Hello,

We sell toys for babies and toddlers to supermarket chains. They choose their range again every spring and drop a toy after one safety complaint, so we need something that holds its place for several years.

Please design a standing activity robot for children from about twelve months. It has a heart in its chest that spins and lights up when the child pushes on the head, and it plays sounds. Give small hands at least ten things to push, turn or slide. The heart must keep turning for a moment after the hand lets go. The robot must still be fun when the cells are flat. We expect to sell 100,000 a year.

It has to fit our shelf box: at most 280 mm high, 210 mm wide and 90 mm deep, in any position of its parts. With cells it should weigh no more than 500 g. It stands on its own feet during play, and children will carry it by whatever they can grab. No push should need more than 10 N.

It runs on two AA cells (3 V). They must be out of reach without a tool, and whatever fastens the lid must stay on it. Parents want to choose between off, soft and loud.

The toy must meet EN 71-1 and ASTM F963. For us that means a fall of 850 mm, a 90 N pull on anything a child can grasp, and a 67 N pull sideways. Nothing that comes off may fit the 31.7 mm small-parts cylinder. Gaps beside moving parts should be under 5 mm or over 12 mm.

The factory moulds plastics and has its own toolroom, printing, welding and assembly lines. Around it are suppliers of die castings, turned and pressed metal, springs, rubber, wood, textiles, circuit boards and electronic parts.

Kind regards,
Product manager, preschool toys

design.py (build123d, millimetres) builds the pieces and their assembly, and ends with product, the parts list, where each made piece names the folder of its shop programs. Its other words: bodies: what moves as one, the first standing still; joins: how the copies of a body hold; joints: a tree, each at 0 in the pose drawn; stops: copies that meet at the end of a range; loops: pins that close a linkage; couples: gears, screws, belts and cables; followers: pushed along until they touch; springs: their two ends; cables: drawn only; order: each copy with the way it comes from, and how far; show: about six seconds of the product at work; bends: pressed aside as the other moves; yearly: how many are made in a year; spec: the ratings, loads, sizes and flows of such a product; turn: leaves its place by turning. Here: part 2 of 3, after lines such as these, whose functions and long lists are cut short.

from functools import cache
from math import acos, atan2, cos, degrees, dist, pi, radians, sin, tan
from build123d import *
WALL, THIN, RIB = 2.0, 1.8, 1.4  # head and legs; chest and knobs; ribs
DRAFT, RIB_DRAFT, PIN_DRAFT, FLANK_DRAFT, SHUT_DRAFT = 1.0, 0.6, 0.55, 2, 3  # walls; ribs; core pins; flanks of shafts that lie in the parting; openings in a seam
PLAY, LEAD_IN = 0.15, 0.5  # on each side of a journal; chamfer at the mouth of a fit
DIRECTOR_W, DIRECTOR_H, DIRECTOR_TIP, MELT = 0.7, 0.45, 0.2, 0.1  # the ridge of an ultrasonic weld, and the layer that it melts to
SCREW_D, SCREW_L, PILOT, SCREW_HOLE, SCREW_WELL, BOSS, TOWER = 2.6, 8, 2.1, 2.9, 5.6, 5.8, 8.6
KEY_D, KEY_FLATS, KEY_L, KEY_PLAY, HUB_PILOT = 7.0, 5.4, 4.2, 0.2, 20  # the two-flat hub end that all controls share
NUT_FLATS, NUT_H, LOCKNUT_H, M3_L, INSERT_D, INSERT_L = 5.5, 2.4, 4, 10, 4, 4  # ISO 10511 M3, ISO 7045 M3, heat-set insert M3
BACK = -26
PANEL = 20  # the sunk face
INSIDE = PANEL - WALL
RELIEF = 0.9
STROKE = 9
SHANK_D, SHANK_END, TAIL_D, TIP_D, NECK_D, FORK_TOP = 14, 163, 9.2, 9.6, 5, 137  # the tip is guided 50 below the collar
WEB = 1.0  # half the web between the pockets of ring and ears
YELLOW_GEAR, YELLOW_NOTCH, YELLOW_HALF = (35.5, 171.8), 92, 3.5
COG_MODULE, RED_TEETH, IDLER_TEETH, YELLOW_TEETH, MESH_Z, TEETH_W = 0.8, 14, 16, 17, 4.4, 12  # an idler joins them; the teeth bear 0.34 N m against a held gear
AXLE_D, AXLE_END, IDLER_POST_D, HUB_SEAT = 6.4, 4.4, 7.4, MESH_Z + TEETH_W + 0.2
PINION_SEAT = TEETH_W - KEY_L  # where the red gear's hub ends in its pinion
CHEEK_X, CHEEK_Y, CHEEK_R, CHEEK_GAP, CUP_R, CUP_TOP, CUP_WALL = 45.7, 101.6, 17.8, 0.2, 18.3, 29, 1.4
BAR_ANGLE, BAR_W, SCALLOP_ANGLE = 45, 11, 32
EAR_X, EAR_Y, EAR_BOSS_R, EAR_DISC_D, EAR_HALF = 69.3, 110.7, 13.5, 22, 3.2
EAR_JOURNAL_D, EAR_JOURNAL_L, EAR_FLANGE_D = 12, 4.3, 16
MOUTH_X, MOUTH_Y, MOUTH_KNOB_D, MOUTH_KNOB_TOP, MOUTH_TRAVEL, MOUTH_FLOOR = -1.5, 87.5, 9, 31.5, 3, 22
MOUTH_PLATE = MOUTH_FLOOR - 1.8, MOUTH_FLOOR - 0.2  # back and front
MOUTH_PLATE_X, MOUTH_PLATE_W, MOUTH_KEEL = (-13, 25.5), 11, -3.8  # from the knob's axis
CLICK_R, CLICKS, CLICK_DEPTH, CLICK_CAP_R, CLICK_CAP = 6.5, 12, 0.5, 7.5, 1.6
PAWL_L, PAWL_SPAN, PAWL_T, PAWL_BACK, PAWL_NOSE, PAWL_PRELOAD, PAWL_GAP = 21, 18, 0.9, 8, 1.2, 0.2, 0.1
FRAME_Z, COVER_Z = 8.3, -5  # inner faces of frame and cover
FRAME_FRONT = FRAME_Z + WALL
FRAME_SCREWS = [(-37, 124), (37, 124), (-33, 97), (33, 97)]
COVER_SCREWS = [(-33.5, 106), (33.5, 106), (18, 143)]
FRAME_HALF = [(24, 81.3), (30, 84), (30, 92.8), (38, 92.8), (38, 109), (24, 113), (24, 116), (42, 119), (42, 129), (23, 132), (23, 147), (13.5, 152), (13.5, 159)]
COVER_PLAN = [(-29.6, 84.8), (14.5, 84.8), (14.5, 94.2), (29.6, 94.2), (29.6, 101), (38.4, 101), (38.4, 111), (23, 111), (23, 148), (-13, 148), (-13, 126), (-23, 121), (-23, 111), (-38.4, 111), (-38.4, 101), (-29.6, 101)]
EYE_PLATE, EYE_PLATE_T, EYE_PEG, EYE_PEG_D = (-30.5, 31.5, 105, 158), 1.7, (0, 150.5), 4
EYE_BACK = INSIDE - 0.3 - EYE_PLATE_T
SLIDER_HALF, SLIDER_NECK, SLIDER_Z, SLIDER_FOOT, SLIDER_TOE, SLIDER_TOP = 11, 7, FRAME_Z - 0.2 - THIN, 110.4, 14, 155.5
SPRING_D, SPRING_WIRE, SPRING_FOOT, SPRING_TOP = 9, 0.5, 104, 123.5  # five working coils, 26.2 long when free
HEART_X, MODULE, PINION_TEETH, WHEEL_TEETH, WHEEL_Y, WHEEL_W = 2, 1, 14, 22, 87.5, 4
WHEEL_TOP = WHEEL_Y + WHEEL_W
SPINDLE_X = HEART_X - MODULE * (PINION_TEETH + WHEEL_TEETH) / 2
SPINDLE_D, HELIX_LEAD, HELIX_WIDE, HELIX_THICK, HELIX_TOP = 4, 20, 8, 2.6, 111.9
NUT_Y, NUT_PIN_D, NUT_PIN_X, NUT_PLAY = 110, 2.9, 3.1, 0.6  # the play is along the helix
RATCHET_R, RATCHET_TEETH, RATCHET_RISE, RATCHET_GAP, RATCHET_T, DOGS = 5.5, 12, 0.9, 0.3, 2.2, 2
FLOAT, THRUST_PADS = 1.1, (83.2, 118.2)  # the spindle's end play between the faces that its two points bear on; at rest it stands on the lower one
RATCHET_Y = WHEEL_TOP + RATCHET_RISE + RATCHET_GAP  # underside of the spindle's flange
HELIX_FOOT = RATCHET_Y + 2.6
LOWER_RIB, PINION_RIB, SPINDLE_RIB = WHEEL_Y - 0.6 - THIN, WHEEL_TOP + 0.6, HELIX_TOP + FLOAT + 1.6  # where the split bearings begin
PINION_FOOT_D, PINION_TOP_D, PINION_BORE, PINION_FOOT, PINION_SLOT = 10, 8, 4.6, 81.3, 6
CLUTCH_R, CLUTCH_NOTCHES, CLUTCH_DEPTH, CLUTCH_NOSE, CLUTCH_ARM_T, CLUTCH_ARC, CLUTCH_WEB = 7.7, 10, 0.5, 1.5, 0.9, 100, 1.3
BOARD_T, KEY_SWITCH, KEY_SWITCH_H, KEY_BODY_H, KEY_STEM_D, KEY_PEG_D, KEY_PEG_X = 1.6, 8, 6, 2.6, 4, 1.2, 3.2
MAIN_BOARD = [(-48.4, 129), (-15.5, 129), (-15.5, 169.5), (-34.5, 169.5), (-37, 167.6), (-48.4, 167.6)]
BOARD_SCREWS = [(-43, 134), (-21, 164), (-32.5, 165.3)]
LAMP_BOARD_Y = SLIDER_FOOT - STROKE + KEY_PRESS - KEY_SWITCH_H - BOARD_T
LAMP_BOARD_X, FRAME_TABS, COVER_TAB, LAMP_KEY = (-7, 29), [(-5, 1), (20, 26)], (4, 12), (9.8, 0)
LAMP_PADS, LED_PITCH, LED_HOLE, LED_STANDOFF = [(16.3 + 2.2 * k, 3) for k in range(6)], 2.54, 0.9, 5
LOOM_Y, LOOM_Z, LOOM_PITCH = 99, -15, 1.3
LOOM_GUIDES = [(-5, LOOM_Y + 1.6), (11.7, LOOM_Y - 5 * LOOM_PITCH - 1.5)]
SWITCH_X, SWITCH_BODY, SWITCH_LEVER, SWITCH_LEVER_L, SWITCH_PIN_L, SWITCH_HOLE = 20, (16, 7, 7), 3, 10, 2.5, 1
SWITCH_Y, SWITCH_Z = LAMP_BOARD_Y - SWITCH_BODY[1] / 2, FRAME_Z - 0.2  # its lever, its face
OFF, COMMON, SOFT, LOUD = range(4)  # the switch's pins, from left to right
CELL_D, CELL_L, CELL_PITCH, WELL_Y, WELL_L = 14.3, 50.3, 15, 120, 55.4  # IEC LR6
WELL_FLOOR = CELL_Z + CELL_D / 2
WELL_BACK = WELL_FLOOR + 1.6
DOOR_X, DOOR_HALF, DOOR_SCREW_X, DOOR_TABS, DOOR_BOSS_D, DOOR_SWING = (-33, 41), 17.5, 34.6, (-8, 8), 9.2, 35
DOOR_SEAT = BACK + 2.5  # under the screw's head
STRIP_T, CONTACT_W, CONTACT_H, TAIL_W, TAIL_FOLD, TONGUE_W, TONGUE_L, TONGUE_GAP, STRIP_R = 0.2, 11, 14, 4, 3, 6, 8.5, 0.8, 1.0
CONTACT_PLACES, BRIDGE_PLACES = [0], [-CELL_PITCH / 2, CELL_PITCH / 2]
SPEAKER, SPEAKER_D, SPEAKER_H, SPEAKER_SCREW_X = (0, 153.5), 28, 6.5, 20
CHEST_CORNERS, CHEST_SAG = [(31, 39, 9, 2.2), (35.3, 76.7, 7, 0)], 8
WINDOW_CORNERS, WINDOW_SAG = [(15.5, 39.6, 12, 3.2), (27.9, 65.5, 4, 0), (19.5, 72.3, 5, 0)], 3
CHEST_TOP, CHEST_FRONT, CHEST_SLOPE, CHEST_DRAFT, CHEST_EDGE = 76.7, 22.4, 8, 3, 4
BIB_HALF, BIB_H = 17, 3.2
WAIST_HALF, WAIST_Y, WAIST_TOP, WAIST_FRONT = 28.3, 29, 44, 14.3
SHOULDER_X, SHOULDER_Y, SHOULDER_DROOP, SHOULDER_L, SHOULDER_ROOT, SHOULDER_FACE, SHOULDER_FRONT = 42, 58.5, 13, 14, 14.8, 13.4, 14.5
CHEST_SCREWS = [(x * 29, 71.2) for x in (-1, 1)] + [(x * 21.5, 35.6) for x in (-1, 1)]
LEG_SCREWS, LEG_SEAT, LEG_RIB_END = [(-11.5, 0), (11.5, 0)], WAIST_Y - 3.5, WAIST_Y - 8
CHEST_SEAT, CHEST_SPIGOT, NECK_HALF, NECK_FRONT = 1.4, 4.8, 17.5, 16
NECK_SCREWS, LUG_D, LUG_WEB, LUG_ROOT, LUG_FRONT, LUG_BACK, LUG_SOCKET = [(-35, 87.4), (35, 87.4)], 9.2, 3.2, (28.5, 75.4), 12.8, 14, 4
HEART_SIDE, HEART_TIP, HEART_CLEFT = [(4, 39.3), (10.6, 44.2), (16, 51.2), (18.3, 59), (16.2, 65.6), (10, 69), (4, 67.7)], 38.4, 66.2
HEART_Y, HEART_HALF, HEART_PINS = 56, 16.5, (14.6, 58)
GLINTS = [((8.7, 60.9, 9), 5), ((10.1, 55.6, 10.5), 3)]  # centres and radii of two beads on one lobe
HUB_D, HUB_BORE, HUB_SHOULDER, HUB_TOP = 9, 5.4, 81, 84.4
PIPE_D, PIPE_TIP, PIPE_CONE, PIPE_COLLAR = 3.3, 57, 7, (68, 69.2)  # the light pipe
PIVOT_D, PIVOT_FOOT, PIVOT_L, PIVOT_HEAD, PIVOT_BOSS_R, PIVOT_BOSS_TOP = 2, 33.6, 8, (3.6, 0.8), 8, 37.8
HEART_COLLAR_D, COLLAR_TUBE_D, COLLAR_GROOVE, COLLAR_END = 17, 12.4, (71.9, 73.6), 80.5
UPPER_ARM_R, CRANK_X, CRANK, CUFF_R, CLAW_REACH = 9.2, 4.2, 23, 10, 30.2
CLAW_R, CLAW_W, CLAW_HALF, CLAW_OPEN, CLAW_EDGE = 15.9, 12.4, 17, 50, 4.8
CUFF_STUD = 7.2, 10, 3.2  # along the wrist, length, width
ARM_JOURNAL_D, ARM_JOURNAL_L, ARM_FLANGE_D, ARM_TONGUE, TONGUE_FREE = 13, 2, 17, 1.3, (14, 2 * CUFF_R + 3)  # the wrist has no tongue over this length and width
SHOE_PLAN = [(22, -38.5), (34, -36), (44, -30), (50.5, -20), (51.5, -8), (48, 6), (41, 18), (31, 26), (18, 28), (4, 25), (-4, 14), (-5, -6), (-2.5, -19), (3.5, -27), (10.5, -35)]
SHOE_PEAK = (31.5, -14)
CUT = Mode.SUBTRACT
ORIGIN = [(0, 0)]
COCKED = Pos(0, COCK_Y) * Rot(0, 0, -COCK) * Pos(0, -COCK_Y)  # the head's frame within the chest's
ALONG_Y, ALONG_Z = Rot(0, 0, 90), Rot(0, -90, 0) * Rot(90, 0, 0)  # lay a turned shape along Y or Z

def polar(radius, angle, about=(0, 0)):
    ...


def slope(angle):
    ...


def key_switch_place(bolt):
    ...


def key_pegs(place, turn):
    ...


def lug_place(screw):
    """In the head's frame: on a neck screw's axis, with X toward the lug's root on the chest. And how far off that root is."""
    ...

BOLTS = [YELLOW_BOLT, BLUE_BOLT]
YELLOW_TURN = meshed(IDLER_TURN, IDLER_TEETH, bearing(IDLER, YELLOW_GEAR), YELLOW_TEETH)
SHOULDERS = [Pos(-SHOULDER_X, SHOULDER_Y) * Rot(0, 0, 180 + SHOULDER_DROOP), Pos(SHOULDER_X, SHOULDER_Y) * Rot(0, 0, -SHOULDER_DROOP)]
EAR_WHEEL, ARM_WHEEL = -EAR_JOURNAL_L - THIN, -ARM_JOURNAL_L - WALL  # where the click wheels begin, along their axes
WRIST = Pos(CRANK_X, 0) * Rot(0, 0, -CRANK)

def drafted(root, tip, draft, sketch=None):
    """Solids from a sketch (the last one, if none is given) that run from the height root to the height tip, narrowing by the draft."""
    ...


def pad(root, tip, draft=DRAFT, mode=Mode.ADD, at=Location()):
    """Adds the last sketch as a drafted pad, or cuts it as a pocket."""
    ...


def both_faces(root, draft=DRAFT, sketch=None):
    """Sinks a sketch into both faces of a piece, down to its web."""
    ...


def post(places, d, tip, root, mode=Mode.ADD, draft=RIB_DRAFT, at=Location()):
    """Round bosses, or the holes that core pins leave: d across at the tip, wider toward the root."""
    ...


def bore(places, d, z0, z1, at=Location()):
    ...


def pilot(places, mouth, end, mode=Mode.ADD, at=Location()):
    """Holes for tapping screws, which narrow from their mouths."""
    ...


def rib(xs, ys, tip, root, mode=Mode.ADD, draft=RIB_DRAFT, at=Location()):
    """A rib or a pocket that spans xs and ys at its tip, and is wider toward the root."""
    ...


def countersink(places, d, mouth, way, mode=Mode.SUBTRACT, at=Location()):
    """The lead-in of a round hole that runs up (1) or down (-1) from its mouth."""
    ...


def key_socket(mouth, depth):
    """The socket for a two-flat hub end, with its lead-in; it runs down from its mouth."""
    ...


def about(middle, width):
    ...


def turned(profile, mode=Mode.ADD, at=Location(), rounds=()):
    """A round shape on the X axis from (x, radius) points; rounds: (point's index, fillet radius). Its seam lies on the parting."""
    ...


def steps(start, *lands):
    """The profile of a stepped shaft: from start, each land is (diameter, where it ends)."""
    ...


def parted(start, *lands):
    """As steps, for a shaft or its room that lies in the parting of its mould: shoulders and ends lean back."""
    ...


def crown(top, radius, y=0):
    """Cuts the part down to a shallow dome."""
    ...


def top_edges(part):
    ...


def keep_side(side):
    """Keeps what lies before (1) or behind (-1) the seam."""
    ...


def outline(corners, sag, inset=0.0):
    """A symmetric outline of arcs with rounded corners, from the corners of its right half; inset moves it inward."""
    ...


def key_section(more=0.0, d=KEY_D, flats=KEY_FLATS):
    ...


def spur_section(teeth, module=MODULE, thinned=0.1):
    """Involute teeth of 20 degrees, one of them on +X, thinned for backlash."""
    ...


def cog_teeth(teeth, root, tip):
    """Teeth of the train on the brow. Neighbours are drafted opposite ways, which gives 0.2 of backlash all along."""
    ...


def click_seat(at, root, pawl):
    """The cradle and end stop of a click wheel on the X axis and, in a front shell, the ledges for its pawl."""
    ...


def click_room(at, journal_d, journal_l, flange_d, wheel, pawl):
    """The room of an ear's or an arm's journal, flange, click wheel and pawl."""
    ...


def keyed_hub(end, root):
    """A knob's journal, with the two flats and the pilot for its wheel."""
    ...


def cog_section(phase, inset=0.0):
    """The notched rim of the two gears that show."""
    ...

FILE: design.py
@cache
def make_gear_pinion():
    """Screwed to the red gear's hub."""
    with BuildPart() as pinion:
        cog_teeth(RED_TEETH, 0, TEETH_W)
        key_socket(TEETH_W, KEY_L)
        post(ORIGIN, SCREW_WELL, PINION_SEAT - WALL, -1, CUT)
        bore(ORIGIN, SCREW_HOLE, 0, PINION_SEAT)
    return pinion.part


@cache
def make_idler_gear():
    """Runs on a post of the face shell; the yellow gear's hub keeps it there."""
    with BuildPart() as idler:
        cog_teeth(IDLER_TEETH, TEETH_W, 0)
        post(ORIGIN, IDLER_POST_D + 0.1, 0, TEETH_W, CUT, 0.5)
    return idler.part


@cache
def make_yellow_gear():
    with BuildPart() as hub:  # with teeth for the idler
        cog_teeth(YELLOW_TEETH, MESH_Z - 0.2, MESH_Z + TEETH_W)
        post(ORIGIN, COG_MODULE * (YELLOW_TEETH + 2.5), MESH_Z - 0.2, 0, draft=DRAFT)
        turned([(-WEB, TOWER / 2 + 0.45), (AXLE_END + 0.2, TOWER / 2 + 0.35), (AXLE_END + 0.2, AXLE_D / 2 + 0.05), (HUB_SEAT, AXLE_D / 2 + 0.2)], CUT, ALONG_Z)
    with BuildPart() as gear:
        with BuildSketch():
            add(cog_section(YELLOW_NOTCH - YELLOW_TURN))
        pad(0, YELLOW_HALF)
        chamfer(top_edges(gear), 0.4)
        with BuildSketch():
            add(cog_section(YELLOW_NOTCH - YELLOW_TURN, THIN))
        pad(YELLOW_HALF, WEB, DRAFT, CUT)
        bore(ORIGIN, TOWER + 1, 0, WEB)
        mirror(about=Plane.XY)
        add(hub.part)
    return gear.part


CHEEK_RIM = CUP_TOP - PANEL + 0.8
CHEEK_HUB_END = INSIDE - 0.2 - KEY_L - PANEL


def red_cheek_cap(inset=0.0):
    with BuildPart() as bar:
        with BuildSketch() as plan:
            Circle(CHEEK_R - 0.4 - inset)
            Rectangle(3 * CHEEK_R, BAR_W - 2 * inset, mode=Mode.INTERSECT)
            fillet(plan.vertices().filter_by(lambda v: abs(v.Y) > 1), 3 - inset * 0.8)
        pad(CHEEK_RIM - 2.5 - inset, 20, 3)
        crown(18.5 - inset, 42 - inset)
        fillet(top_edges(bar), 2 - inset * 0.8)
    with BuildPart() as cap:
        post(ORIGIN, 2 * (CHEEK_R - inset) - 0.3, 15, CHEEK_GAP - inset / 2)
        crown(CHEEK_RIM + 3.4 - inset, 48 - inset)
        fillet(top_edges(cap), 1.2 - inset * 0.4)
        add(Rot(0, 0, BAR_ANGLE) * bar.part)
    return cap.part


@cache
def make_red_cheek():
    with BuildPart() as knob:
        add(red_cheek_cap())
        add(red_cheek_cap(THIN), mode=CUT)
        keyed_hub(CHEEK_HUB_END, 17.2)
    return knob.part


def yellow_cheek_cap(inset=0.0):
    with BuildPart() as cap:
        post(ORIGIN, 2 * (CHEEK_R - inset) - 0.3, 18, CHEEK_GAP - inset / 2)
        crown(16.8 - inset, 44 - inset)
        fillet(top_edges(cap), 2.2 - inset * 0.8)
        for k in range(3):
            scallop = Pos(*polar(22.4, SCALLOP_ANGLE + 120 * k)) * Rot(0, 0, SCALLOP_ANGLE + 120 * k + 90) * ALONG_Z
            turned([(CHEEK_RIM - inset, 9.6 + inset * 0.7), (19, 13.2 + inset)], CUT, scallop, [(0, 2.5 + inset)])
    return cap.part


@cache
def make_yellow_cheek():
    with BuildPart() as knob:
        add(yellow_cheek_cap())
        add(yellow_cheek_cap(THIN), mode=CUT)
        keyed_hub(CHEEK_HUB_END, 15.6)
    return knob.part


@cache
def make_click_wheel():
    with BuildPart() as wheel:
        with BuildSketch():
            Circle(CLICK_R)
            with PolarLocations(CLICK_R - CLICK_DEPTH + 1.5, CLICKS):
                Circle(1.5, mode=CUT)
        extrude(amount=-KEY_L)
        post(ORIGIN, 2 * CLICK_CAP_R, -KEY_L - CLICK_CAP, -KEY_L)
        key_socket(0, KEY_L)
        bore(ORIGIN, SCREW_HOLE, -KEY_L - CLICK_CAP, 0)
    return wheel.part


@cache
def make_pawl():
    """A leaf that rests on both ends; its nose presses into the notches of a click wheel, whose axis is Z."""
    with BuildPart() as pawl:
        with BuildSketch(Plane.XY.offset(-PAWL_GAP)):
            with Locations((0, CLICK_R - CLICK_DEPTH - PAWL_PRELOAD + PAWL_NOSE)):
                Circle(PAWL_NOSE)
            with Locations((0, PAWL_BACK)):
                Rectangle(PAWL_L, PAWL_T, align=(Align.CENTER, Align.MAX))
                Rectangle(PAWL_L, 1, align=(Align.CENTER, Align.MIN), mode=CUT)
        extrude(amount=2 * PAWL_GAP - KEY_L)
    return pawl.part


def key_spigot(start):
    """The two-flat end of an ear or an arm, along -X. It stops 0.6 short of its socket's floor, which leaves room for the gate's stub."""
    with BuildSketch() as section:
        add(key_section())
    add(Plane.YZ.offset(start + 0.6) * extrude(section.sketch, amount=-KEY_L, mode=Mode.PRIVATE))


def ear_hub():
    """Disc, journal, flange and spigot of an ear, along X from the face of its boss."""
    turned(parted(EAR_WHEEL, (EAR_FLANGE_D, -EAR_JOURNAL_L), (EAR_JOURNAL_D, 1)))
    turned([(0.1, EAR_JOURNAL_D / 2 - 1), (0.35, EAR_DISC_D / 2), (2.2, EAR_DISC_D / 2), (2.8, 2)], rounds=[(2, 1)])
    key_spigot(EAR_WHEEL)
    with BuildSketch() as pockets:
        with Locations(*[(-EAR_JOURNAL_L / 2 + 0.1, way * 2.2) for way in (-1, 1)]):
            RectangleRounded(EAR_JOURNAL_L - 0.6, 2.8, 0.8)
        with Locations((EAR_WHEEL - 1.5, 0)):
            RectangleRounded(2.6, 3, 0.6)
    both_faces(EAR_JOURNAL_D / 2 + 0.1, sketch=pockets.sketch)


@cache
def make_green_ear():
    wing_x, wing_y, slots = (3.7, 20.5), (3.4, 22), (7.6, 12.4, 17.2)
    with BuildPart() as ear:
        with BuildSketch() as wing:
            Polygon((wing_x[0], wing_y[0]), (15, wing_y[0]), (wing_x[1], 7), (wing_x[1], wing_y[1]), (wing_x[0], wing_y[1]), align=None)
            for corner, radius in (((wing_x[1], wing_y[1]), 7), ((wing_x[0], wing_y[1]), 6), ((wing_x[1], 7), 6), ((15, wing_y[0]), 4), ((wing_x[0], wing_y[0]), 2)):
                fillet(wing.vertices().sort_by_distance((*corner, 0))[0], radius)
        pad(0, EAR_HALF, 2)
        fillet(top_edges(ear), 1.6)
        mirror(about=Plane.XZ)
        with BuildSketch():
            Polygon((1, -9.8), (7, -9.8), (15, -5), (15, 5), (7, 9.8), (1, 9.8), align=None)
        pad(0, 1.9, 2)
        mirror(about=Plane.XY)
        ear_hub()
        with BuildSketch():
            with Locations(*[(11.9, way * y) for y in slots for way in (-1, 1)]):
                SlotOverall(10.4, 3)
        both_faces(EAR_HALF + 0.1, 3)
    return ear.part


@cache
def make_blue_ear():
    lobe_x, lobe_y, lobe_r, waist_x, rim = 14.2, 9.4, 11, 22.4, 3.3
    studs = [(x, way * y) for x, y in ((9.4, 2.8), (9.4, 8.4), (14.2, 8.2), (19, 8.4), (15, 2.8), (11.8, 13.6), (16.6, 13.6)) for way in (-1, 1)]
    with BuildSketch() as kidney:
        with Locations((lobe_x, -lobe_y), (lobe_x, lobe_y)):
            Circle(lobe_r)
        with Locations((lobe_x - lobe_r, 0)):
            Rectangle(lobe_r, 2 * lobe_y, align=(Align.MIN, Align.CENTER))
        fillet(kidney.vertices().sort_by_distance((waist_x, 0, 0))[0], 8)
    with BuildPart() as ear:
        with BuildSketch():
            add(kidney.sketch)
        pad(0, EAR_HALF, 2)
        fillet(top_edges(ear), 1.4)
        rib((1, 6), about(0, 20), 1.9, 0, draft=2)
        with BuildSketch():
            add(kidney.sketch)
            offset(amount=-rim, mode=Mode.REPLACE)
        pad(EAR_HALF + 0.1, WEB + 0.1, 8, CUT)
        add([Pos(x, y, WEB - 0.2) * Rot(90, 0, 0) * Solid.make_sphere(1.7) for x, y in studs])
        keep_side(1)
        mirror(about=Plane.XY)
        ear_hub()
    return ear.part


@cache
def make_mouth_slider():
    back, front = MOUTH_PLATE
    foot, (x, y), (wide, high) = FRAME_FRONT + 0.2, (SWITCH_X - MOUTH_X, SWITCH_Y - MOUTH_Y), (SWITCH_LEVER + 0.2, SWITCH_LEVER + 0.6)
    with BuildPart() as slider:
        post(ORIGIN, MOUTH_KNOB_D - 0.2, MOUTH_KNOB_TOP, front)
        fillet(top_edges(slider), 1.6)
        # Cover plate, a keel that rides on the gearbox from end to end, and the socket for the switch's lever with its lead-in
        rib(MOUTH_PLATE_X, about(0, MOUTH_PLATE_W), front, back)
        rib((MOUTH_PLATE_X[0] + 0.3, MOUTH_PLATE_X[1] - 0.3), about(MOUTH_KEEL, RIB), foot, back)
        rib(about(x, wide + 2 * RIB + 0.3), about(y, high + 2 * RIB + 0.3), front, back)
        rib(about(x, wide + 2 * RIB), about(y, high + 2 * RIB), foot + 1.5, back)
        rib(about(x, wide), about(y, high), back, foot, CUT)
        rib(about(x, wide), about(y, high), foot + 3, foot + 1, CUT, 25)
        post(ORIGIN, MOUTH_KNOB_D - 2 * THIN - 0.4, MOUTH_KNOB_TOP - THIN, back, CUT)
    return slider.part


# Gearbox: the antenna pushes the slider, whose two pins press the spindle on to its lower point and twist its helix, and
# the spindle's dogs drive the ratchet. The points take all thrust: each newton gives 1.9 N mm at a friction of 0.2, and 1 N mm at 0.4.
# On the way back the pins lift the dogs out of mesh, and the heart coasts. The ratchet drives the wheel through two trailing arms, which slip
# at about 5.5 N mm if the heart is held: that is 3 to 5.5 N on the antenna, and the shells' rib takes the blow. Helix, points and guides
# get a film of silicone grease. Both gears run in the frame and its cover, which close before the gearbox goes into the head


def split_bearings(root):
    """Halves of the bearings of spindle and pinion."""
    rib((SPINDLE_X - 4.3, HEART_X + PINION_FOOT_D / 2 + 2.2), (LOWER_RIB + 0.1, LOWER_RIB + THIN - 0.05), 0, root)
    rib(about(HEART_X, PINION_TOP_D + 4), (PINION_RIB + 0.1, PINION_RIB + THIN - 0.1), 0, root)
    rib(about(SPINDLE_X, 8.4), (SPINDLE_RIB + 0.1, SPINDLE_RIB + THIN - 0.1), 0, root)
    turned(steps(LOWER_RIB - 0.5, (SPINDLE_D + 2 * PLAY - 0.1, SPINDLE_RIB + THIN + 0.5)), CUT, Pos(SPINDLE_X, 0) * ALONG_Y)
    turned(steps(LOWER_RIB - 1, (PINION_FOOT_D + 0.25, WHEEL_Y), (PINION_TOP_D + 0.25, PINION_RIB + THIN + 0.5)), CUT, Pos(HEART_X, 0) * ALONG_Y)


def plate_openings(z0, z1, gears_x, tabs):
    """The window for the gears, and the slots for the lamp board's tabs."""
    rib(gears_x, (WHEEL_Y - 0.45, WHEEL_TOP + 0.45), z0, z1, CUT, 0)
    for left, right in tabs:
        rib((left - 0.15, right + 0.15), (LAMP_BOARD_Y, LAMP_BOARD_Y + BOARD_T + 0.25), z0, z1, CUT, 0)


def locating_rings(places, face, way):
    """Rings on a plate, which slip over two bosses."""
    post(places, BOSS + 3, face + way * 1.8, face)
    post(places, BOSS + 0.2, face, face + way * 2, CUT)
    countersink(places, BOSS + 0.2, face + way * 1.8, -way)


@cache
def make_gearbox_frame():
    with BuildPart() as frame:
        with BuildSketch() as plan:
            Polygon(*FRAME_HALF, *((-x, y) for x, y in FRAME_HALF[::-1]), align=None)
            fillet(plan.vertices(), 1.5)
        pad(FRAME_Z, FRAME_FRONT)
        # Front: ribs that keep the eye plate in its rails and back it against a thumb
        for x, top in ((-21.5, 146), (-11, 157), (0, 137), (11, 157), (21.5, 146)):
            rib(about(x, RIB), (99, top), EYE_BACK - 0.2, FRAME_FRONT)
        locating_rings(FRAME_SCREWS[:2], FRAME_FRONT, 1)
        # Rear: the slider's guides, and its stops, which reach past the spring's line so that it lies steady before the cover is on
        for way in (-1, 1):
            rib((way * (SLIDER_HALF + 0.2), way * (SLIDER_HALF + 0.2 + RIB)), (THRUST_PADS[1] + 3.5, FORK_TOP), SLIDER_Z - 1.5, FRAME_Z)
            rib((way * (SLIDER_NECK + 0.2), way * (SLIDER_NECK + 0.2 + RIB)), (FORK_TOP + 1, SLIDER_TOP), SLIDER_Z - 1.5, FRAME_Z)
            rib((way * (SLIDER_NECK + 0.4), way * (SLIDER_HALF + RIB)), (FORK_TOP + 0.13, FORK_TOP + WALL), COVER_Z + 1, FRAME_Z)
        spring_seat(SPRING_FOOT, 1, FRAME_Z)
        post(COVER_SCREWS, BOSS, COVER_Z, FRAME_Z)
        split_bearings(FRAME_Z)
        for y, way in zip(THRUST_PADS, (-1, 1)):
            rib(about(SPINDLE_X, 6), (y + way * 0.03, y + way * 1.65), -2.5, FRAME_Z)
        plate_openings(FRAME_Z, FRAME_FRONT, (SPINDLE_X - 9.5, HEART_X + 4), FRAME_TABS)
        rib(about(SWITCH_X, SWITCH_LEVER + 2 * MOUTH_TRAVEL + 1), about(SWITCH_Y, SWITCH_LEVER + 1), FRAME_Z, FRAME_FRONT, CUT, 0)
        with BuildSketch():
            with Locations((EYE_PEG[0], EYE_PEG[1] - STROKE / 2)):
                SlotCenterToCenter(STROKE, EYE_PEG_D + 1, rotation=90)
        pad(FRAME_Z, FRAME_FRONT, 0, CUT)
        pilot(COVER_SCREWS, COVER_Z, FRAME_Z, CUT)
        bore(FRAME_SCREWS, SCREW_HOLE, FRAME_Z, FRAME_FRONT)
    return frame.part


def spring_seat(y, way, root):
    """A shelf for one end of the return spring, which lies on the side way of y, with a rim round three sides."""
    tip = COVER_Z + 0.3
    rib(about(0, SPRING_D + 2.8), (y - way * THIN, y + way * 2), tip, root)
    with BuildSketch() as pocket:
        Circle(SPRING_D / 2 + 0.2)
        Trapezoid(SPRING_D + 0.6, SPRING_D, 90 - RIB_DRAFT, align=(Align.CENTER, Align.MAX))
    add(Pos(0, y) * Rot(90 - way * RIB_DRAFT, 0, 0) * extrude(pocket.sketch, amount=-way * 3, mode=Mode.PRIVATE), mode=CUT)


@cache
def make_gearbox_cover():
    """The leads leave by its open corner, and run across its back between two guides."""
    back = COVER_Z - THIN
    with BuildPart() as cover:
        with BuildSketch() as plan:
            Polygon(*COVER_PLAN, align=None)
            fillet(plan.vertices(), 1.5)
        pad(COVER_Z, back)
        for way in (-1, 1):  # ribs that keep the slider down and the spring straight
            rib(about(way * (SLIDER_HALF - THIN), RIB), (SLIDER_FOOT + 3, FORK_TOP - STROKE - 3), SLIDER_Z - 0.2, COVER_Z)
            rib(about(way * (SLIDER_NECK - 1), RIB), (FORK_TOP + 3, SLIDER_TOP - STROKE), SLIDER_Z - 0.2, COVER_Z)
            rib(about(way * (SPRING_D / 2 + 1.1), RIB), (SPRING_FOOT + 3, SPRING_TOP - STROKE - 3), 3, COVER_Z)
        locating_rings(COVER_SCREWS[:2], COVER_Z, 1)
        split_bearings(COVER_Z)
        plate_openings(back, COVER_Z, (SPINDLE_X - 11.4, HEART_X + 6.8), [COVER_TAB])
        rib(about(SPINDLE_X, 7.6), (WHEEL_Y, HELIX_FOOT), back, COVER_Z, CUT, 0)
        for x, y in LOOM_GUIDES:
            rib(about(x, 3.6), about(y, RIB), LOOM_Z - 1.5, back)
        bore(COVER_SCREWS, SCREW_HOLE, back, COVER_Z)
    return cover.part


@cache
def make_slider():
    top, plate, bay, arm = FORK_TOP, SLIDER_Z + THIN, SPRING_D / 2 + 1.9, SPINDLE_X - NUT_PIN_X - 4.4
    with BuildPart() as slider:
        with BuildSketch() as plan:
            Polygon((arm, NUT_Y - 2.8), (-bay, NUT_Y - 2.8), (-bay, SPRING_FOOT + STROKE + 2.6), (bay, SPRING_FOOT + STROKE + 2.6), (bay, SLIDER_FOOT), (SLIDER_TOE, SLIDER_FOOT),
                    (SLIDER_TOE, SLIDER_FOOT + 7), (SLIDER_HALF, SLIDER_FOOT + 9), (SLIDER_HALF, top), (SLIDER_NECK, top), (SLIDER_NECK, SLIDER_TOP), (-SLIDER_NECK, SLIDER_TOP),
                    (-SLIDER_NECK, top), (-SLIDER_HALF, top), (-SLIDER_HALF, NUT_Y + 3.8), (arm, NUT_Y + 2.8), align=None)
            fillet(plan.vertices().filter_by(lambda v: abs(v.Y - top) > 0.1), 1)
        pad(SLIDER_Z, plate)
        # Fork for the antenna's neck, spring seat, foot for the key, and the pins that are the helix's nut
        rib(about(0, 2 * SLIDER_HALF - 0.6), (top - WALL + 0.1, top - 0.13), COVER_Z + 0.3, SLIDER_Z)
        with BuildSketch(Plane.XZ.offset(-top - 1)):
            Circle(NECK_D / 2 + PLAY)
            Polygon((-NECK_D / 2 - PLAY, 0), (-NECK_D / 2 - 0.6, -6), (NECK_D / 2 + 0.6, -6), (NECK_D / 2 + PLAY, 0), align=None)
        extrude(amount=WALL + 2, mode=CUT)
        spring_seat(SPRING_TOP, -1, SLIDER_Z)
        rib((bay + 0.6, SLIDER_TOE - 0.6), (SLIDER_FOOT + 0.1, SLIDER_FOOT + THIN), -2.5, SLIDER_Z)
        rib(about(SLIDER_TOE - 1.6, RIB), (SLIDER_FOOT + 1, SLIDER_FOOT + 6), -1, SLIDER_Z)
        with BuildSketch():
            with Locations(*[(SPINDLE_X + way * (NUT_PIN_X + 1), NUT_Y) for way in (-1, 1)]):
                SlotCenterToCenter(2, NUT_PIN_D)
        pad(SLIDER_Z, -HELIX_WIDE / 2, RIB_DRAFT)
        bore([EYE_PEG], EYE_PEG_D + 2 * PLAY, SLIDER_Z, plate)
        countersink([EYE_PEG], EYE_PEG_D + 2 * PLAY, plate, -1)
    return slider.part

@cache
def make_helix_spindle():
    """Along Z, with the heights of the head. The helix is a right-hand twisted blade; its flat sides face the nut's pins."""
    foot, top, rim = THRUST_PADS[0] + 0.02, THRUST_PADS[1] - FLOAT, HELIX_WIDE / 2 + 0.3
    with BuildPart() as spindle:
        with BuildSketch(Plane.XY.offset(HELIX_FOOT - 0.2), mode=Mode.PRIVATE) as oval:
            Ellipse(HELIX_WIDE / 2, HELIX_THICK / 2, rotation=helix_angle(HELIX_FOOT - 0.2))
        length = HELIX_TOP - HELIX_FOOT + 0.4
        add(Solid.extrude_linear_with_rotation(oval.sketch.face(), (0, 0, HELIX_FOOT - 0.2), (0, 0, length), 360 * length / HELIX_LEAD))
        flange = [(RATCHET_Y - 0.1, SPINDLE_D / 2), (RATCHET_Y, RATCHET_R), (RATCHET_Y + 1.4, RATCHET_R), (HELIX_FOOT, rim)]
        turned([(foot, 0.5), (foot + 0.6, SPINDLE_D / 2), *flange], at=ALONG_Z)
        turned([*steps(HELIX_TOP, (2 * rim, HELIX_TOP + 1.2), (SPINDLE_D, top - 0.6)), (top, 0.5)], at=ALONG_Z)
        ratchet_teeth(RATCHET_Y, -1, DOGS)
    return spindle.part


def helix_angle(height):
    return 90 + 360 * (height - NUT_Y + NUT_PLAY / 2) / HELIX_LEAD


def ratchet_teeth(height, way, count, turn=0):
    """Face teeth that stand up (1) or hang down (-1) from a height; their steep sides meet when the spindle turns anticlockwise."""
    with BuildSketch(Plane.YZ.offset(RATCHET_R - 1.9)) as tooth:
        Polygon((0, -0.2), (1.5, -0.2), (1.5, 0), (0.5, RATCHET_RISE), (0, RATCHET_RISE), align=None)
    wedge = extrude(tooth.sketch, amount=1.6, dir=(1, 0, 0), mode=Mode.PRIVATE)
    add([Pos(0, 0, height) * Rot(0, 0, turn + 360 * k / count) * Rot(90 - 90 * way, 0, 0) * wedge for k in range(count)])


@cache
def make_ratchet():
    """Free on the spindle. Its two arms trail as it is driven anticlockwise, so that an overload draws their noses out of the wheel's notches."""
    outer = CLUTCH_R - 0.3
    with BuildSketch() as arm:
        SlotArc(Edge.make_circle(outer - CLUTCH_ARM_T / 2, Plane.XY, -8, CLUTCH_ARC + 8), CLUTCH_ARM_T)
        with BuildSketch() as nose:
            with Locations((CLUTCH_R + CLUTCH_DEPTH - CLUTCH_NOSE, 0)):
                Circle(CLUTCH_NOSE)
            Circle(outer - CLUTCH_ARM_T / 2, mode=CUT)
        with Locations(Rot(0, 0, CLUTCH_ARC + 8) * Pos(outer - 1.4, 0)):
            Rectangle(2.4, 2)
    with BuildPart() as ratchet:
        with BuildSketch():
            Circle(RATCHET_R)
            add([arm.sketch, Rot(0, 0, 180) * arm.sketch])
            Circle(SPINDLE_D / 2 + 0.1, mode=CUT)
        extrude(amount=RATCHET_T)
        ratchet_teeth(RATCHET_T, 1, RATCHET_TEETH, 2.5)
    return ratchet.part


@cache
def make_drive_wheel():
    """Free on the spindle; the ratchet lies in its notched cup."""
    with BuildPart() as wheel:
        extrude(spur_section(WHEEL_TEETH), WHEEL_W, dir=(0, 0, 1))
        with BuildSketch(Plane.XY.offset(CLUTCH_WEB)):
            Circle(CLUTCH_R)
            with PolarLocations(CLUTCH_R + CLUTCH_DEPTH - CLUTCH_NOSE - 0.1, CLUTCH_NOTCHES):
                Circle(CLUTCH_NOSE + 0.2)
        extrude(amount=WHEEL_W, mode=CUT)
        post(ORIGIN, SPINDLE_D + 3, -0.6, WHEEL_W - RATCHET_T, draft=0)
        bore(ORIGIN, SPINDLE_D + PLAY, -1, WHEEL_W)
    return wheel.part


@cache
def make_heart_pinion():
    """Along Z, with the heights of the head. It has journals of its own, and the lamp hangs in its bore; the heart's hub lies loose in the slot of its foot."""
    top = PINION_RIB + THIN + 0.2
    with BuildPart() as pinion:
        with BuildSketch(Plane.XY.offset(WHEEL_Y)):
            add(spur_section(PINION_TEETH), rotation=180 / PINION_TEETH)
        extrude(amount=WHEEL_W)
        post(ORIGIN, PINION_FOOT_D - 0.1, PINION_FOOT, WHEEL_Y, draft=PIN_DRAFT)
        post(ORIGIN, PINION_TOP_D - 0.05, top, WHEEL_TOP, draft=PIN_DRAFT)
        post(ORIGIN, PINION_FOOT_D + 1.1, WHEEL_Y - 0.5, WHEEL_Y)
        post(ORIGIN, PINION_TOP_D + 2, WHEEL_TOP + 0.4, WHEEL_TOP)
        post(ORIGIN, PINION_BORE, HUB_TOP, top, CUT, PIN_DRAFT)
        rib(about(0, PINION_SLOT), about(0, 2 * PINION_FOOT_D), HUB_TOP + 0.4, PINION_FOOT, CUT)
    return pinion.part


# Battery door, contacts, speaker clamp and boards


@cache
def make_battery_door():
    inner, screw = BACK + WALL, [(DOOR_SCREW_X, WELL_Y)]
    with BuildPart() as door:
        with BuildSketch():
            with Locations((sum(DOOR_X) / 2, WELL_Y)):
                RectangleRounded(DOOR_X[1] - DOOR_X[0], 2 * DOOR_HALF, 3)
        pad(inner, BACK, 2)
        for y in DOOR_TABS:
            rib((DOOR_X[0] - 2.5, DOOR_X[0] + 2.2), about(WELL_Y + y, 6), inner + 1.5, inner)
        rib(about(0, CELL_L - 8), about(WELL_Y, RIB), inner + 3.4, inner)
        post(screw, DOOR_BOSS_D, DOOR_SEAT + 1.6, inner)
        post(screw, 6.2, DOOR_SEAT, BACK - 1, CUT)
        bore(screw, 3.3, DOOR_SEAT, DOOR_SEAT + 2)
    return door.part


TONGUE_ROOT = CONTACT_H - 1.8  # height above the well's floor
TONGUE_ANGLE, TONGUE_PRELOAD = 17, 6  # as the cell holds it, and how much further it is bent: 4 N, 1.6 N on the shortest cell, and 1000 MPa at the lips


def strip_bend(start, heading, angle, length):
    """Section of a strip that leaves start along heading, bends by angle (to the left if positive) and runs on straight; start lies on its middle line."""
    way, radius = (1 if angle > 0 else -1), STRIP_R + STRIP_T / 2
    centre = polar(radius, heading + 90 * way, start)
    side = lambda r: [polar(r, heading - 90 * way + angle * part, centre) for part in (0, 0.5, 1)]
    with BuildSketch() as section:
        with BuildLine():
            inner, outer = side(STRIP_R), side(STRIP_R + STRIP_T)
            ThreePointArc(*inner)
            ThreePointArc(*outer)
            Line(inner[0], outer[0])
            Polyline(inner[2], polar(length, heading + angle, inner[2]), polar(length, heading + angle, outer[2]), outer[2])
        make_face()
    return section.sketch


TAIL_DROP = WELL_BACK - WELL_FLOOR - STRIP_R  # straight length in the slot
TAIL_L = TAIL_DROP + pi / 2 * (STRIP_R + STRIP_T / 2) + TAIL_FOLD


def make_contact(places, folded=True):
    """A plate on XY with a sprung tongue and a tail for each cell. Y runs up from the well's floor, Z toward the cell; the tails are folded over after fitting."""
    with BuildPart() as contact:
        with BuildSketch() as plate:
            with Locations((0, CONTACT_H / 2)):
                RectangleRounded(CONTACT_W + max(places) - min(places), CONTACT_H, 1)
            with Locations(*[(x, 0) for x in places]):
                Rectangle(TAIL_W, TAIL_DROP if folded else TAIL_L, align=(Align.CENTER, Align.MAX))
            with Locations(*[(x, TONGUE_ROOT) for x in places]):
                Rectangle(TONGUE_W + 2 * TONGUE_GAP, TONGUE_L + TONGUE_GAP, align=(Align.CENTER, Align.MAX), mode=CUT)
        extrude(amount=STRIP_T)
        straight = TONGUE_L - radians(TONGUE_ANGLE) * (STRIP_R + STRIP_T / 2)
        for x in places:
            add(Plane.YZ.offset(x) * extrude(strip_bend((TONGUE_ROOT, STRIP_T / 2), 180, -TONGUE_ANGLE, straight), TONGUE_W / 2, both=True, mode=Mode.PRIVATE))
            if folded:
                add(Plane.YZ.offset(x) * extrude(strip_bend((-TAIL_DROP, STRIP_T / 2), 180, -90, TAIL_FOLD), TAIL_W / 2, both=True, mode=Mode.PRIVATE))
    return contact.part


def make_cell_contact():
    return make_contact(CONTACT_PLACES)


def make_cell_bridge():
    return make_contact(BRIDGE_PLACES)


@cache
def make_speaker_clamp():
    with BuildPart() as clamp:
        with BuildSketch():
            SlotCenterToCenter(2 * SPEAKER_SCREW_X, 8)
        pad(0, WALL)
        for way in (-1, 1):
            rib(about(0, 2 * SPEAKER_SCREW_X - 8), about(way * 3, RIB), WALL + 1.8, WALL)
        bore([(way * SPEAKER_SCREW_X, 0) for way in (-1, 1)], SCREW_HOLE, 0, WALL)
    return clamp.part


def board_tab(xs, edge, tip):
    """Corners of a tab from left to right, with a lead-in at its tip."""
    (left, right), short = xs, tip - 0.8 * tip / abs(tip)
    return [(left, edge), (left, short), (left + 0.8, tip), (right - 0.8, tip), (right, short), (right, edge)]


LAMP_FRONT, LAMP_BACK = 0.1 - FRAME_Z, -COVER_Z - 0.1  # the lamp board's Y runs to the rear
LAMP_BOARD = [(LAMP_BOARD_X[0], LAMP_FRONT), *(corner for xs in FRAME_TABS for corner in board_tab(xs, LAMP_FRONT, -FRAME_FRONT)), (LAMP_BOARD_X[1], LAMP_FRONT),
              (LAMP_BOARD_X[1], LAMP_BACK), *board_tab(COVER_TAB, LAMP_BACK, THIN - COVER_Z)[::-1], (LAMP_BOARD_X[0], LAMP_BACK)]


def switch_pin(k, row):
    """Where a pin of the slide switch stands in the lamp board; each of the two rows is one pole."""
    return SWITCH_X + (k - 1.5) * MOUTH_TRAVEL, SWITCH_BODY[2] / 2 - SWITCH_Z + 1.5 * row


SWITCH_PINS = [switch_pin(k, row) for row in (-1, 1) for k in (OFF, COMMON, SOFT, LOUD)]


def board_section(corners, radius):
    with BuildSketch() as plan:
        Polygon(*corners, align=None)
        fillet(plan.vertices(), radius)
    return plan.sketch


def make_main_board():
    with BuildPart() as board:
        extrude(board_section(MAIN_BOARD, 1), BOARD_T)
        bore(BOARD_SCREWS, SCREW_HOLE, 0, BOARD_T)
        bore([peg for bolt in BOLTS for peg in key_pegs(key_switch_place(bolt), bolt[5])], KEY_PEG_D, 0, BOARD_T)
    return board.part


def make_lamp_board():
    """Lies level over the heart's hub: the lamp and the slide switch hang under it, the antenna's key stands on it."""
    with BuildPart() as board:
        extrude(board_section(LAMP_BOARD, 0.5), BOARD_T)
        bore([(HEART_X + way * LED_PITCH / 2, 0) for way in (-1, 1)], LED_HOLE, 0, BOARD_T)
        bore(key_pegs(LAMP_KEY, 0), KEY_PEG_D, 0, BOARD_T)
        bore(SWITCH_PINS, SWITCH_HOLE, 0, BOARD_T)
    return board.part


# Chest, heart and arms


def chest_slope(inset=0.0):
    """The plane of the chest's front, with its origin at the top."""
    return Plane(origin=(0, CHEST_TOP, CHEST_FRONT - inset), x_dir=(1, 0, 0), z_dir=(0, -sin(radians(CHEST_SLOPE)), cos(radians(CHEST_SLOPE))))


@cache
def chest_form(inset=0.0):
    """One half of the chest: the barrel with its window, the waist and the shoulders; or, with an inset, the room in it."""
    past = 1 if inset else 0
    with BuildPart() as barrel:
        with BuildSketch():
            add(outline(CHEST_CORNERS, CHEST_SAG, inset - past * slope(CHEST_DRAFT)))
        pad(-past, CHEST_FRONT + 1, CHEST_DRAFT)
        split(bisect_by=chest_slope(inset), keep=Keep.BOTTOM)
        fillet(top_edges(barrel), CHEST_EDGE - inset)
    with BuildPart() as waist:
        with BuildSketch():
            with Locations((0, (WAIST_Y + WAIST_TOP) / 2)):
                RectangleRounded(2 * (WAIST_HALF - inset), WAIST_TOP - WAIST_Y - 2 * inset, 3.4 - inset)
        pad(-past, WAIST_FRONT - inset, RIB_DRAFT)
        fillet(top_edges(waist), 1.2 - inset / 3)
    with BuildPart() as shoulder:
        with BuildSketch() as plan:
            Polygon((-SHOULDER_L, -SHOULDER_ROOT), (0, -SHOULDER_FACE), (0, SHOULDER_FACE), (-SHOULDER_L, SHOULDER_ROOT), align=None)
            fillet(plan.vertices(), 5)
            if inset:
                offset(amount=past * slope(CHEST_DRAFT) - inset, mode=Mode.REPLACE)
        pad(-past, SHOULDER_FRONT - inset, CHEST_DRAFT)
        fillet(top_edges(shoulder), 3.8 - inset)
    with BuildPart() as form:
        add(barrel.part)
        add(waist.part)
        add([place * shoulder.part for place in SHOULDERS])
        with BuildSketch():
            add(outline(WINDOW_CORNERS, WINDOW_SAG, -inset))
        pad(CHEST_FRONT + 1, -2, DRAFT, CUT)
    return form.part


CHEST_HEART = COCKED * Pos(HEART_X, 0) * ALONG_Y


@cache
def chest_outside():
    """Half the chest with its trim: a plate over the window, panel lines beside its lower corners, lines and studs on the shoulders."""
    with BuildPart() as lines:
        for way, shoulder in zip((-1, 1), SHOULDERS):
            rib((-7, 7), about(0, 0.8), 9, CHEST_FRONT, at=Pos(way * 25.5, 43.5) * Rot(0, 0, -way * 32))
            rib((-6.5, 1), about(way * 5, 0.8), SHOULDER_FRONT - 3, CHEST_FRONT, at=shoulder)
        add(chest_form(0.5), mode=CUT)
    with BuildPart() as trim:
        with BuildSketch() as plate:
            with Locations((0, CHEST_TOP - 0.9)):
                Rectangle(2 * BIB_HALF, BIB_H, align=(Align.CENTER, Align.MAX))
            fillet(plate.vertices().group_by(Axis.Y)[0], BIB_H - 0.5)
        pad(NECK_FRONT + 1, CHEST_FRONT + 0.3, 2)
        for way, shoulder in zip((-1, 1), SHOULDERS):
            with BuildSketch():
                with Locations((-4.4, way * 8.2)):
                    SlotOverall(4.6, 2, rotation=90)
            pad(SHOULDER_FRONT - 1.2, SHOULDER_FRONT + 0.5, 10, at=shoulder)
        turned([(PIVOT_BOSS_TOP - 2, PIVOT_BOSS_R), (PIVOT_BOSS_TOP - 0.3, PIVOT_BOSS_R - 0.5), (PIVOT_BOSS_TOP, 2)], at=CHEST_HEART)
        keep_side(1)
    with BuildPart() as outside:
        add(chest_form())
        rims = [(chest_slope(depth) * Pos(0, -CHEST_TOP) * outline(WINDOW_CORNERS, WINDOW_SAG, inset)).face().outer_wire() for depth, inset in ((2.2, 0.7), (-0.4, -1.5))]
        add([Solid.make_loft(rims, ruled=True), *lines.solids()], mode=CUT)
        add(trim.part)
    return outside.part


def chest_openings(front):
    """The room of what passes through the chest's seam: the heart's bearings, the neck, the arms and the legs' screws."""
    with BuildPart() as openings:
        turned(steps(PIVOT_FOOT, (PIVOT_D + 0.2, PIVOT_BOSS_TOP + 1)), at=CHEST_HEART)
        turned([(COLLAR_GROOVE[0] - 3.5, 0), *steps(COLLAR_GROOVE[0] - 2, (HEART_COLLAR_D + 0.4, COLLAR_GROOVE[0] + 0.05)),
                *steps(COLLAR_GROOVE[0] + 0.35, (COLLAR_TUBE_D + 0.1, COLLAR_GROOVE[1] - 0.05), (HEART_COLLAR_D + 0.4, CHEST_TOP + 1))], at=CHEST_HEART)
        rib(about(0, 2 * NECK_HALF), (COLLAR_GROOVE[1] + 0.3, CHEST_TOP + 0.5), NECK_FRONT, -1)
        rib(about(0, 2 * NECK_HALF + 0.1), (COLLAR_GROOVE[1] + 1.3, CHEST_TOP + 2), NECK_FRONT, -1, draft=SHUT_DRAFT)
        for shoulder in SHOULDERS:
            click_room(shoulder, ARM_JOURNAL_D, ARM_JOURNAL_L, ARM_FLANGE_D, ARM_WHEEL, front)
        for x, _ in LEG_SCREWS:
            turned(steps(WAIST_Y - 1, (3.4, LEG_SEAT + M3_L + 0.6)), at=Pos(x, 0) * ALONG_Y)
            rib(about(x, NUT_FLATS + 0.2), (WAIST_Y + THIN, WAIST_Y + THIN + 1), 3.25, -1, draft=0)
    return openings.part


def neck_lugs(front):
    """Two tubes on webs, which rise into the head: screwed to bosses of the face shell, and held in sockets of the rear shell."""
    with BuildPart() as lugs:
        post(NECK_SCREWS, LUG_D, LUG_FRONT if front else LUG_BACK, 0)
        chamfer(lugs.edges().group_by(Axis.Z)[-1], 0.3)
        for place, length in map(lug_place, NECK_SCREWS):
            rib((0, length), about(0, LUG_WEB), LUG_FRONT - 0.8, 0, at=place)
        post(NECK_SCREWS, SCREW_WELL, FRAME_Z if front else LUG_BACK, 0, CUT)
        if front:
            bore(NECK_SCREWS, SCREW_HOLE, 0, LUG_FRONT)
            post(NECK_SCREWS, BOSS + 0.2, FRAME_FRONT, LUG_FRONT, CUT)
            countersink(NECK_SCREWS, BOSS + 0.2, LUG_FRONT, -1)
    return COCKED * lugs.part


def make_chest(front):
    deep = CHEST_FRONT + 2
    with BuildPart() as ribs:
        post(CHEST_SCREWS[:2], TOWER, 0, deep)
        post(CHEST_SCREWS[2:], BOSS + 0.6 if front else TOWER, 0, deep)
        for x, y in [] if front else CHEST_SCREWS[2:]:  # the wells are tied into the waist's corners
            rib(about(x * 1.07, TOWER + 1.4), (WAIST_Y, y + 3.5), 0, deep)
        rib(about(HEART_X, 4.4), (WAIST_Y, PIVOT_BOSS_TOP), 0, deep, at=COCKED)
        for x, _ in LEG_SCREWS:  # pockets for the nuts of the legs' screws
            for way in (-1, 1):
                rib(about(x + way * (NUT_FLATS + 0.3 + RIB) / 2, RIB), (WAIST_Y, WAIST_TOP), 0, deep)
            rib(about(x, RIB), (WAIST_Y, WAIST_TOP), 3.3, deep)
        for shoulder in SHOULDERS:
            click_seat(shoulder * Pos(ARM_WHEEL, 0), deep, front)
    with BuildPart() as holes:
        add(chest_openings(front))
        if front:
            pilot(CHEST_SCREWS[:2], 0.5, CHEST_FRONT - 3.5)
            pilot(CHEST_SCREWS[2:], 0.5, WAIST_FRONT - THIN)
            post(CHEST_SCREWS, CHEST_SPIGOT + 0.15, 1, -1)
            countersink(CHEST_SCREWS, CHEST_SPIGOT - 0.1, 0, 1, Mode.ADD)
        else:
            post(CHEST_SCREWS, SCREW_WELL, CHEST_SEAT, deep, draft=0.5)
            post(CHEST_SCREWS, SCREW_HOLE, -2, 2, draft=0)
    with BuildPart() as chest:
        add(chest_outside())
        add(neck_lugs(front))
        add(chest_form(THIN) - ribs.part, mode=CUT)
        if front:  # two studs beside the window
            for way in (-1, 1):
                with BuildSketch():
                    SlotOverall(7.5, 2.4)
                pad(-1.4, RELIEF, 10, at=chest_slope().location * Pos(way * 26.4, -6.1) * Rot(0, 0, -way * 39))
        else:
            post(CHEST_SCREWS, CHEST_SPIGOT, -0.9, 0)
        add(holes.part, mode=CUT)
    return chest.part if front else chest.part.mirror(Plane.XY)


@cache
def make_chest_front():
    return make_chest(True)


@cache
def make_chest_rear():
    return make_chest(False)


def heart_body(inset=0.0):
    """Half the heart, as a cushion lofted through its outline."""
    points = [(0, HEART_TIP), *HEART_SIDE, (0, HEART_CLEFT), *((-x, y) for x, y in HEART_SIDE[::-1])]
    wide, high = max(x for x, _ in HEART_SIDE), (max(y for _, y in HEART_SIDE) - HEART_TIP) / 2
    rims = []
    for angle in (-8 * bool(inset), 14, 28, 42, 56, 70, 81, 88):
        size = cos(radians(max(angle, 0))) - 0.04 * sin(radians(angle)) * cos(radians(angle))
        across, up = size * (1 - 1.05 * inset / wide), size * (1 - 1.25 * inset / high)
        rims.append(Wire(Edge.make_spline([Vector(x * across, HEART_Y + (y - HEART_Y) * up, (HEART_HALF - inset) * sin(radians(angle))) for x, y in points], periodic=True)))
    return Solid.make_loft(rims)


def hub_bore(more=0.0):
    """Two collars grip the light pipe's own, and the tongue steadies its end."""
    wide, close, (low, high) = HUB_BORE + more, PIPE_D + 0.2 + more, PIPE_COLLAR
    return steps(HEART_Y, (wide, low - 1.5), (close, low - 0.05), (wide, high + 0.05), (close, high + 1.5), (wide, HUB_SHOULDER - THIN), (close, HUB_TOP + 1))


def director(path):
    """The ridge along a path in the seam that starts an ultrasonic weld; it melts away as the halves close."""
    start = Plane(path @ 0, x_dir=(path % 0).cross(Vector(0, 0, 1)), z_dir=path % 0)
    corners = [(-DIRECTOR_W / 2, 0), (DIRECTOR_W / 2, 0), (DIRECTOR_TIP / 2, DIRECTOR_H), (-DIRECTOR_TIP / 2, DIRECTOR_H)]
    return Solid.sweep(Face(Wire.make_polygon([start.origin + start.x_dir * across - Vector(0, 0, down) for across, down in corners])), path)


@cache
def make_heart_half():
    """Two alike are welded face to face; a pin of each enters a hole of the other. The hollow hub holds the light pipe, and ends in a tongue."""
    x, y = HEART_PINS
    pivot_top = PIVOT_FOOT + PIVOT_L
    with BuildPart() as room:
        add(heart_body(THIN))
        post([(-x, y), (x, y)], 4.2, 0, HEART_HALF, CUT)
        rib(about(0, PIVOT_HEAD[0] + 2.4), (HEART_TIP, pivot_top + 2.2), 0, HEART_HALF, CUT)
    with BuildPart() as heart:
        add(heart_body())
        for place, size in GLINTS:
            add(Pos(*place) * Rot(90, 0, 0) * Solid.make_sphere(size))
        turned(steps(HEART_CLEFT - 3, (HUB_D, HUB_SHOULDER)), at=ALONG_Y)
        turned(steps(HEART_TIP - 0.2, (5.4, pivot_top)), at=ALONG_Y)
        add(Plane.XZ.offset(-HUB_SHOULDER) * Rot(0, 0, 90) * extrude(key_section(0, HUB_D - 0.4), HUB_SHOULDER - HUB_TOP, mode=Mode.PRIVATE))
        keep_side(1)
        add(room.part, mode=CUT)
        turned(hub_bore(), CUT, ALONG_Y)
        turned(steps(PIVOT_FOOT, (PIVOT_D, pivot_top), (PIVOT_HEAD[0] + 0.1, pivot_top + PIVOT_HEAD[1] + 0.05)), CUT, ALONG_Y)
        post([(x, y)], 1.9, -2, 0)
        bore([(-x, y)], 2.1, 0, 3)
    return heart.part


def heart_melt():
    """The layer of the seam that a half's ridge fills as it melts."""
    with BuildPart() as layer:
        rib((0, 2 * HEART_HALF), (PIVOT_FOOT, HUB_SHOULDER), MELT, 0, draft=0)
        post([HEART_PINS], 3, 0, MELT, CUT, 0)
    return layer.part


def make_heart_blank():
    """A half as moulded: it has the ridge on its right side, so that the two make a ridge all round."""
    seam = make_heart_half().edges().filter_by(lambda edge: edge.center().X > 0 and abs(edge.center().Z) < 0.01)
    lobe = max(seam, key=lambda edge: edge.length)
    inward = lambda u: (lobe % u).cross(Vector(0, 0, 1 if (lobe @ 0).Y > (lobe @ 1).Y else -1))
    hub_x, pivot_x = (HUB_D + HUB_BORE) / 4, PIVOT_D / 2 + 0.9
    paths = [Edge.make_spline([lobe @ (k / 20) + inward(k / 20) * THIN / 2 for k in range(21)]),
             Edge.make_line((hub_x, PIPE_COLLAR[0]), (hub_x, HUB_SHOULDER - 0.5)), Edge.make_line((pivot_x, HEART_TIP + 0.2), (pivot_x, PIVOT_FOOT + PIVOT_L - 0.3))]
    with BuildPart() as blank:
        add(make_heart_half())
        add(heart_melt(), mode=CUT)
        add([Pos(0, 0, MELT) * director(path) for path in paths])
    return blank.part


@cache
def make_light_pipe():
    """Along Y. It takes the lamp's beam down the hub; its matt cone shines in the upper half of the heart. The collar leaves room for its gate's stub."""
    with BuildPart() as pipe:
        turned([(PIPE_TIP, 0.5), *steps(PIPE_TIP + PIPE_CONE, (PIPE_D, PIPE_COLLAR[0]), (PIPE_D + 1, PIPE_COLLAR[1]), (PIPE_D, HUB_TOP))], at=ALONG_Y)
    return pipe.part


@cache
def make_heart_collar():
    """The heart's upper bearing, along Z with the heights of the head. It sits in the chest's roof and centres it on the head."""
    low, high = COLLAR_GROOVE
    with BuildPart() as collar:
        turned(steps(low - THIN, (HEART_COLLAR_D, low), (COLLAR_TUBE_D, high), (HEART_COLLAR_D, high + 1.5), (COLLAR_TUBE_D, COLLAR_END)), at=ALONG_Z)
        post(ORIGIN, HUB_D + 2 * PLAY, low - THIN, COLLAR_END, CUT)
    return collar.part


def claw_section(inset):
    with BuildSketch() as section:
        SlotArc(Edge.make_circle(CLAW_R, Plane.XY, CLAW_OPEN, 360 - CLAW_OPEN), CLAW_W - 2 * inset)
    return section.sketch


@cache
def arm_form(inset=0.0):
    """The front half of an arm, along X from the shoulder's face; or, with an inset, the room in it."""
    claw_place, past = WRIST * Pos(CLAW_REACH, 0), 2 * bool(inset)
    with BuildPart() as claw:
        with BuildSketch():
            add(claw_section(inset - past * slope(2.5)))
        pad(-past, CLAW_HALF - inset, 2.5)
        fillet(top_edges(claw), CLAW_EDGE - inset)
    with BuildPart() as form:
        ball = UPPER_ARM_R - inset
        turned([(0.05 + inset, 0), (0.35 + inset, ball - 0.6), (CRANK_X + 2, ball + 0.2), (CRANK_X + 7, ball - 3)], rounds=[(2, 5)])
        turned([(1.3 + inset, 0), (1.6 + inset, CUFF_R - inset - 0.6), (12 + inset, CUFF_R - inset + 0.3), (12.4 + inset, 0)], at=WRIST, rounds=[(1, 2 - inset / 2)])
        if inset:
            turned(parted(ARM_WHEEL + inset, (ARM_JOURNAL_D - 2 * inset, CRANK_X)))
        else:
            turned(parted(ARM_WHEEL, (ARM_FLANGE_D, -ARM_JOURNAL_L), (ARM_JOURNAL_D, CRANK_X)))
            key_spigot(ARM_WHEEL)
            with BuildSketch():
                with Locations((CUFF_STUD[0], 0)):
                    SlotOverall(*CUFF_STUD[1:], rotation=90)
            stud = drafted(CUFF_R - 2.2, CUFF_R + 2, 4)[0] & (Rot(0, 90, 0) * Solid.make_cylinder(CUFF_R + 0.5, 2 * CUFF_STUD[0]))
            add(WRIST * stud)
            keep_side(1)
        add(claw_place * claw.part)
    return form.part


def make_arm_half(tongue):
    """The halves are welded on a tongue and groove round the claw."""
    claw_place = WRIST * Pos(CLAW_REACH, 0)
    with BuildPart() as half:
        add(arm_form())
        with BuildSketch():
            add(claw_section(WALL / 2 + (0.03 if tongue else -0.03)))
        pad(0, -ARM_TONGUE if tongue else ARM_TONGUE, DRAFT, Mode.ADD if tongue else CUT, claw_place)
        if tongue:
            rib((0, TONGUE_FREE[0]), about(0, TONGUE_FREE[1]), 0, -2, CUT, at=WRIST)
        add(arm_form(WALL), mode=CUT)
        if not tongue:
            mirror(about=Plane.XY, mode=Mode.REPLACE)
    return half.part


@cache
def make_arm_tongue_half():
    return make_arm_half(True)


def wrist_melt():
    """The layer of the seam that the ridge round wrist and journal fills as it melts."""
    reach, width = TONGUE_FREE
    with BuildPart() as layer:
        rib((-reach, reach), about(0, width), MELT, 0, draft=0, at=WRIST)
    return layer.part


def make_arm_blank():
    """The tongue half as moulded: a ridge runs along the tongue, and on along the middle of the wall round wrist and journal."""
    (reach, width), tip = TONGUE_FREE, 2 * MELT - ARM_TONGUE
    with BuildPart() as claw:
        add([WRIST * Pos(CLAW_REACH, 0, tip) * director(edge) for edge in claw_section(0.75 * WALL).edges()])
        rib((0, reach), about(0, width + 0.4), 0, -2, CUT, 10, WRIST)
    seam = section(arm_form(WALL / 2), Plane.XY).face().outer_wire()
    wrist = [edge for edge in seam.edges() if edge.length > 1 and min((WRIST.inverse() * Pos(edge @ u)).position.X for u in (0, 1)) < reach - 3]
    with BuildPart() as blank:
        add(make_arm_tongue_half())
        split(bisect_by=Plane.XY.offset(tip), keep=Keep.TOP)
        add(wrist_melt(), mode=CUT)
        add(claw.part)
        add([Pos(0, 0, MELT) * director(edge) for edge in [*wrist, Edge.make_line((ARM_WHEEL - KEY_L + 1, 0), (ARM_WHEEL + 0.4, 0))]])
    return blank.part


@cache
def make_arm_groove_half():
    return make_arm_half(False)


# Legs


def shoe_rim(z, inset=0.0, size=1.0):
    """The right shoe's outline at a height. Toward the top it shrinks about the toe's peak, faster at the heel."""
    points = []
    for before, (x, y), after in zip(SHOE_PLAN[-1:] + SHOE_PLAN[:-1], SHOE_PLAN, SHOE_PLAN[1:] + SHOE_PLAN[:1]):
        x, y = polar(inset, degrees(atan2(after[1] - before[1], after[0] - before[0])) + 90, (x, y))
        shrink = size ** (1 + 0.012 * max(y - SHOE_PEAK[1], 0) * min(size * 2, 1))
        points.append(Vector(SHOE_PEAK[0] + (x - SHOE_PEAK[0]) * shrink, SHOE_PEAK[1] + (y - SHOE_PEAK[1]) * shrink, z))
    return Wire(Edge.make_spline(points, periodic=True, parameters=list(range(len(points) + 1))))


def pair(right):
    """Both legs from the right one."""
    with BuildPart() as both:
        add(right)
        split(bisect_by=Plane.YZ, keep=Keep.TOP)
        mirror(about=Plane.YZ)
    return both.part


def welt(*levels):
    """A band round the right shoe through (height, inset) levels."""
    return Solid.make_loft([shoe_rim(z, inset) for z, inset in levels], ruled=True)
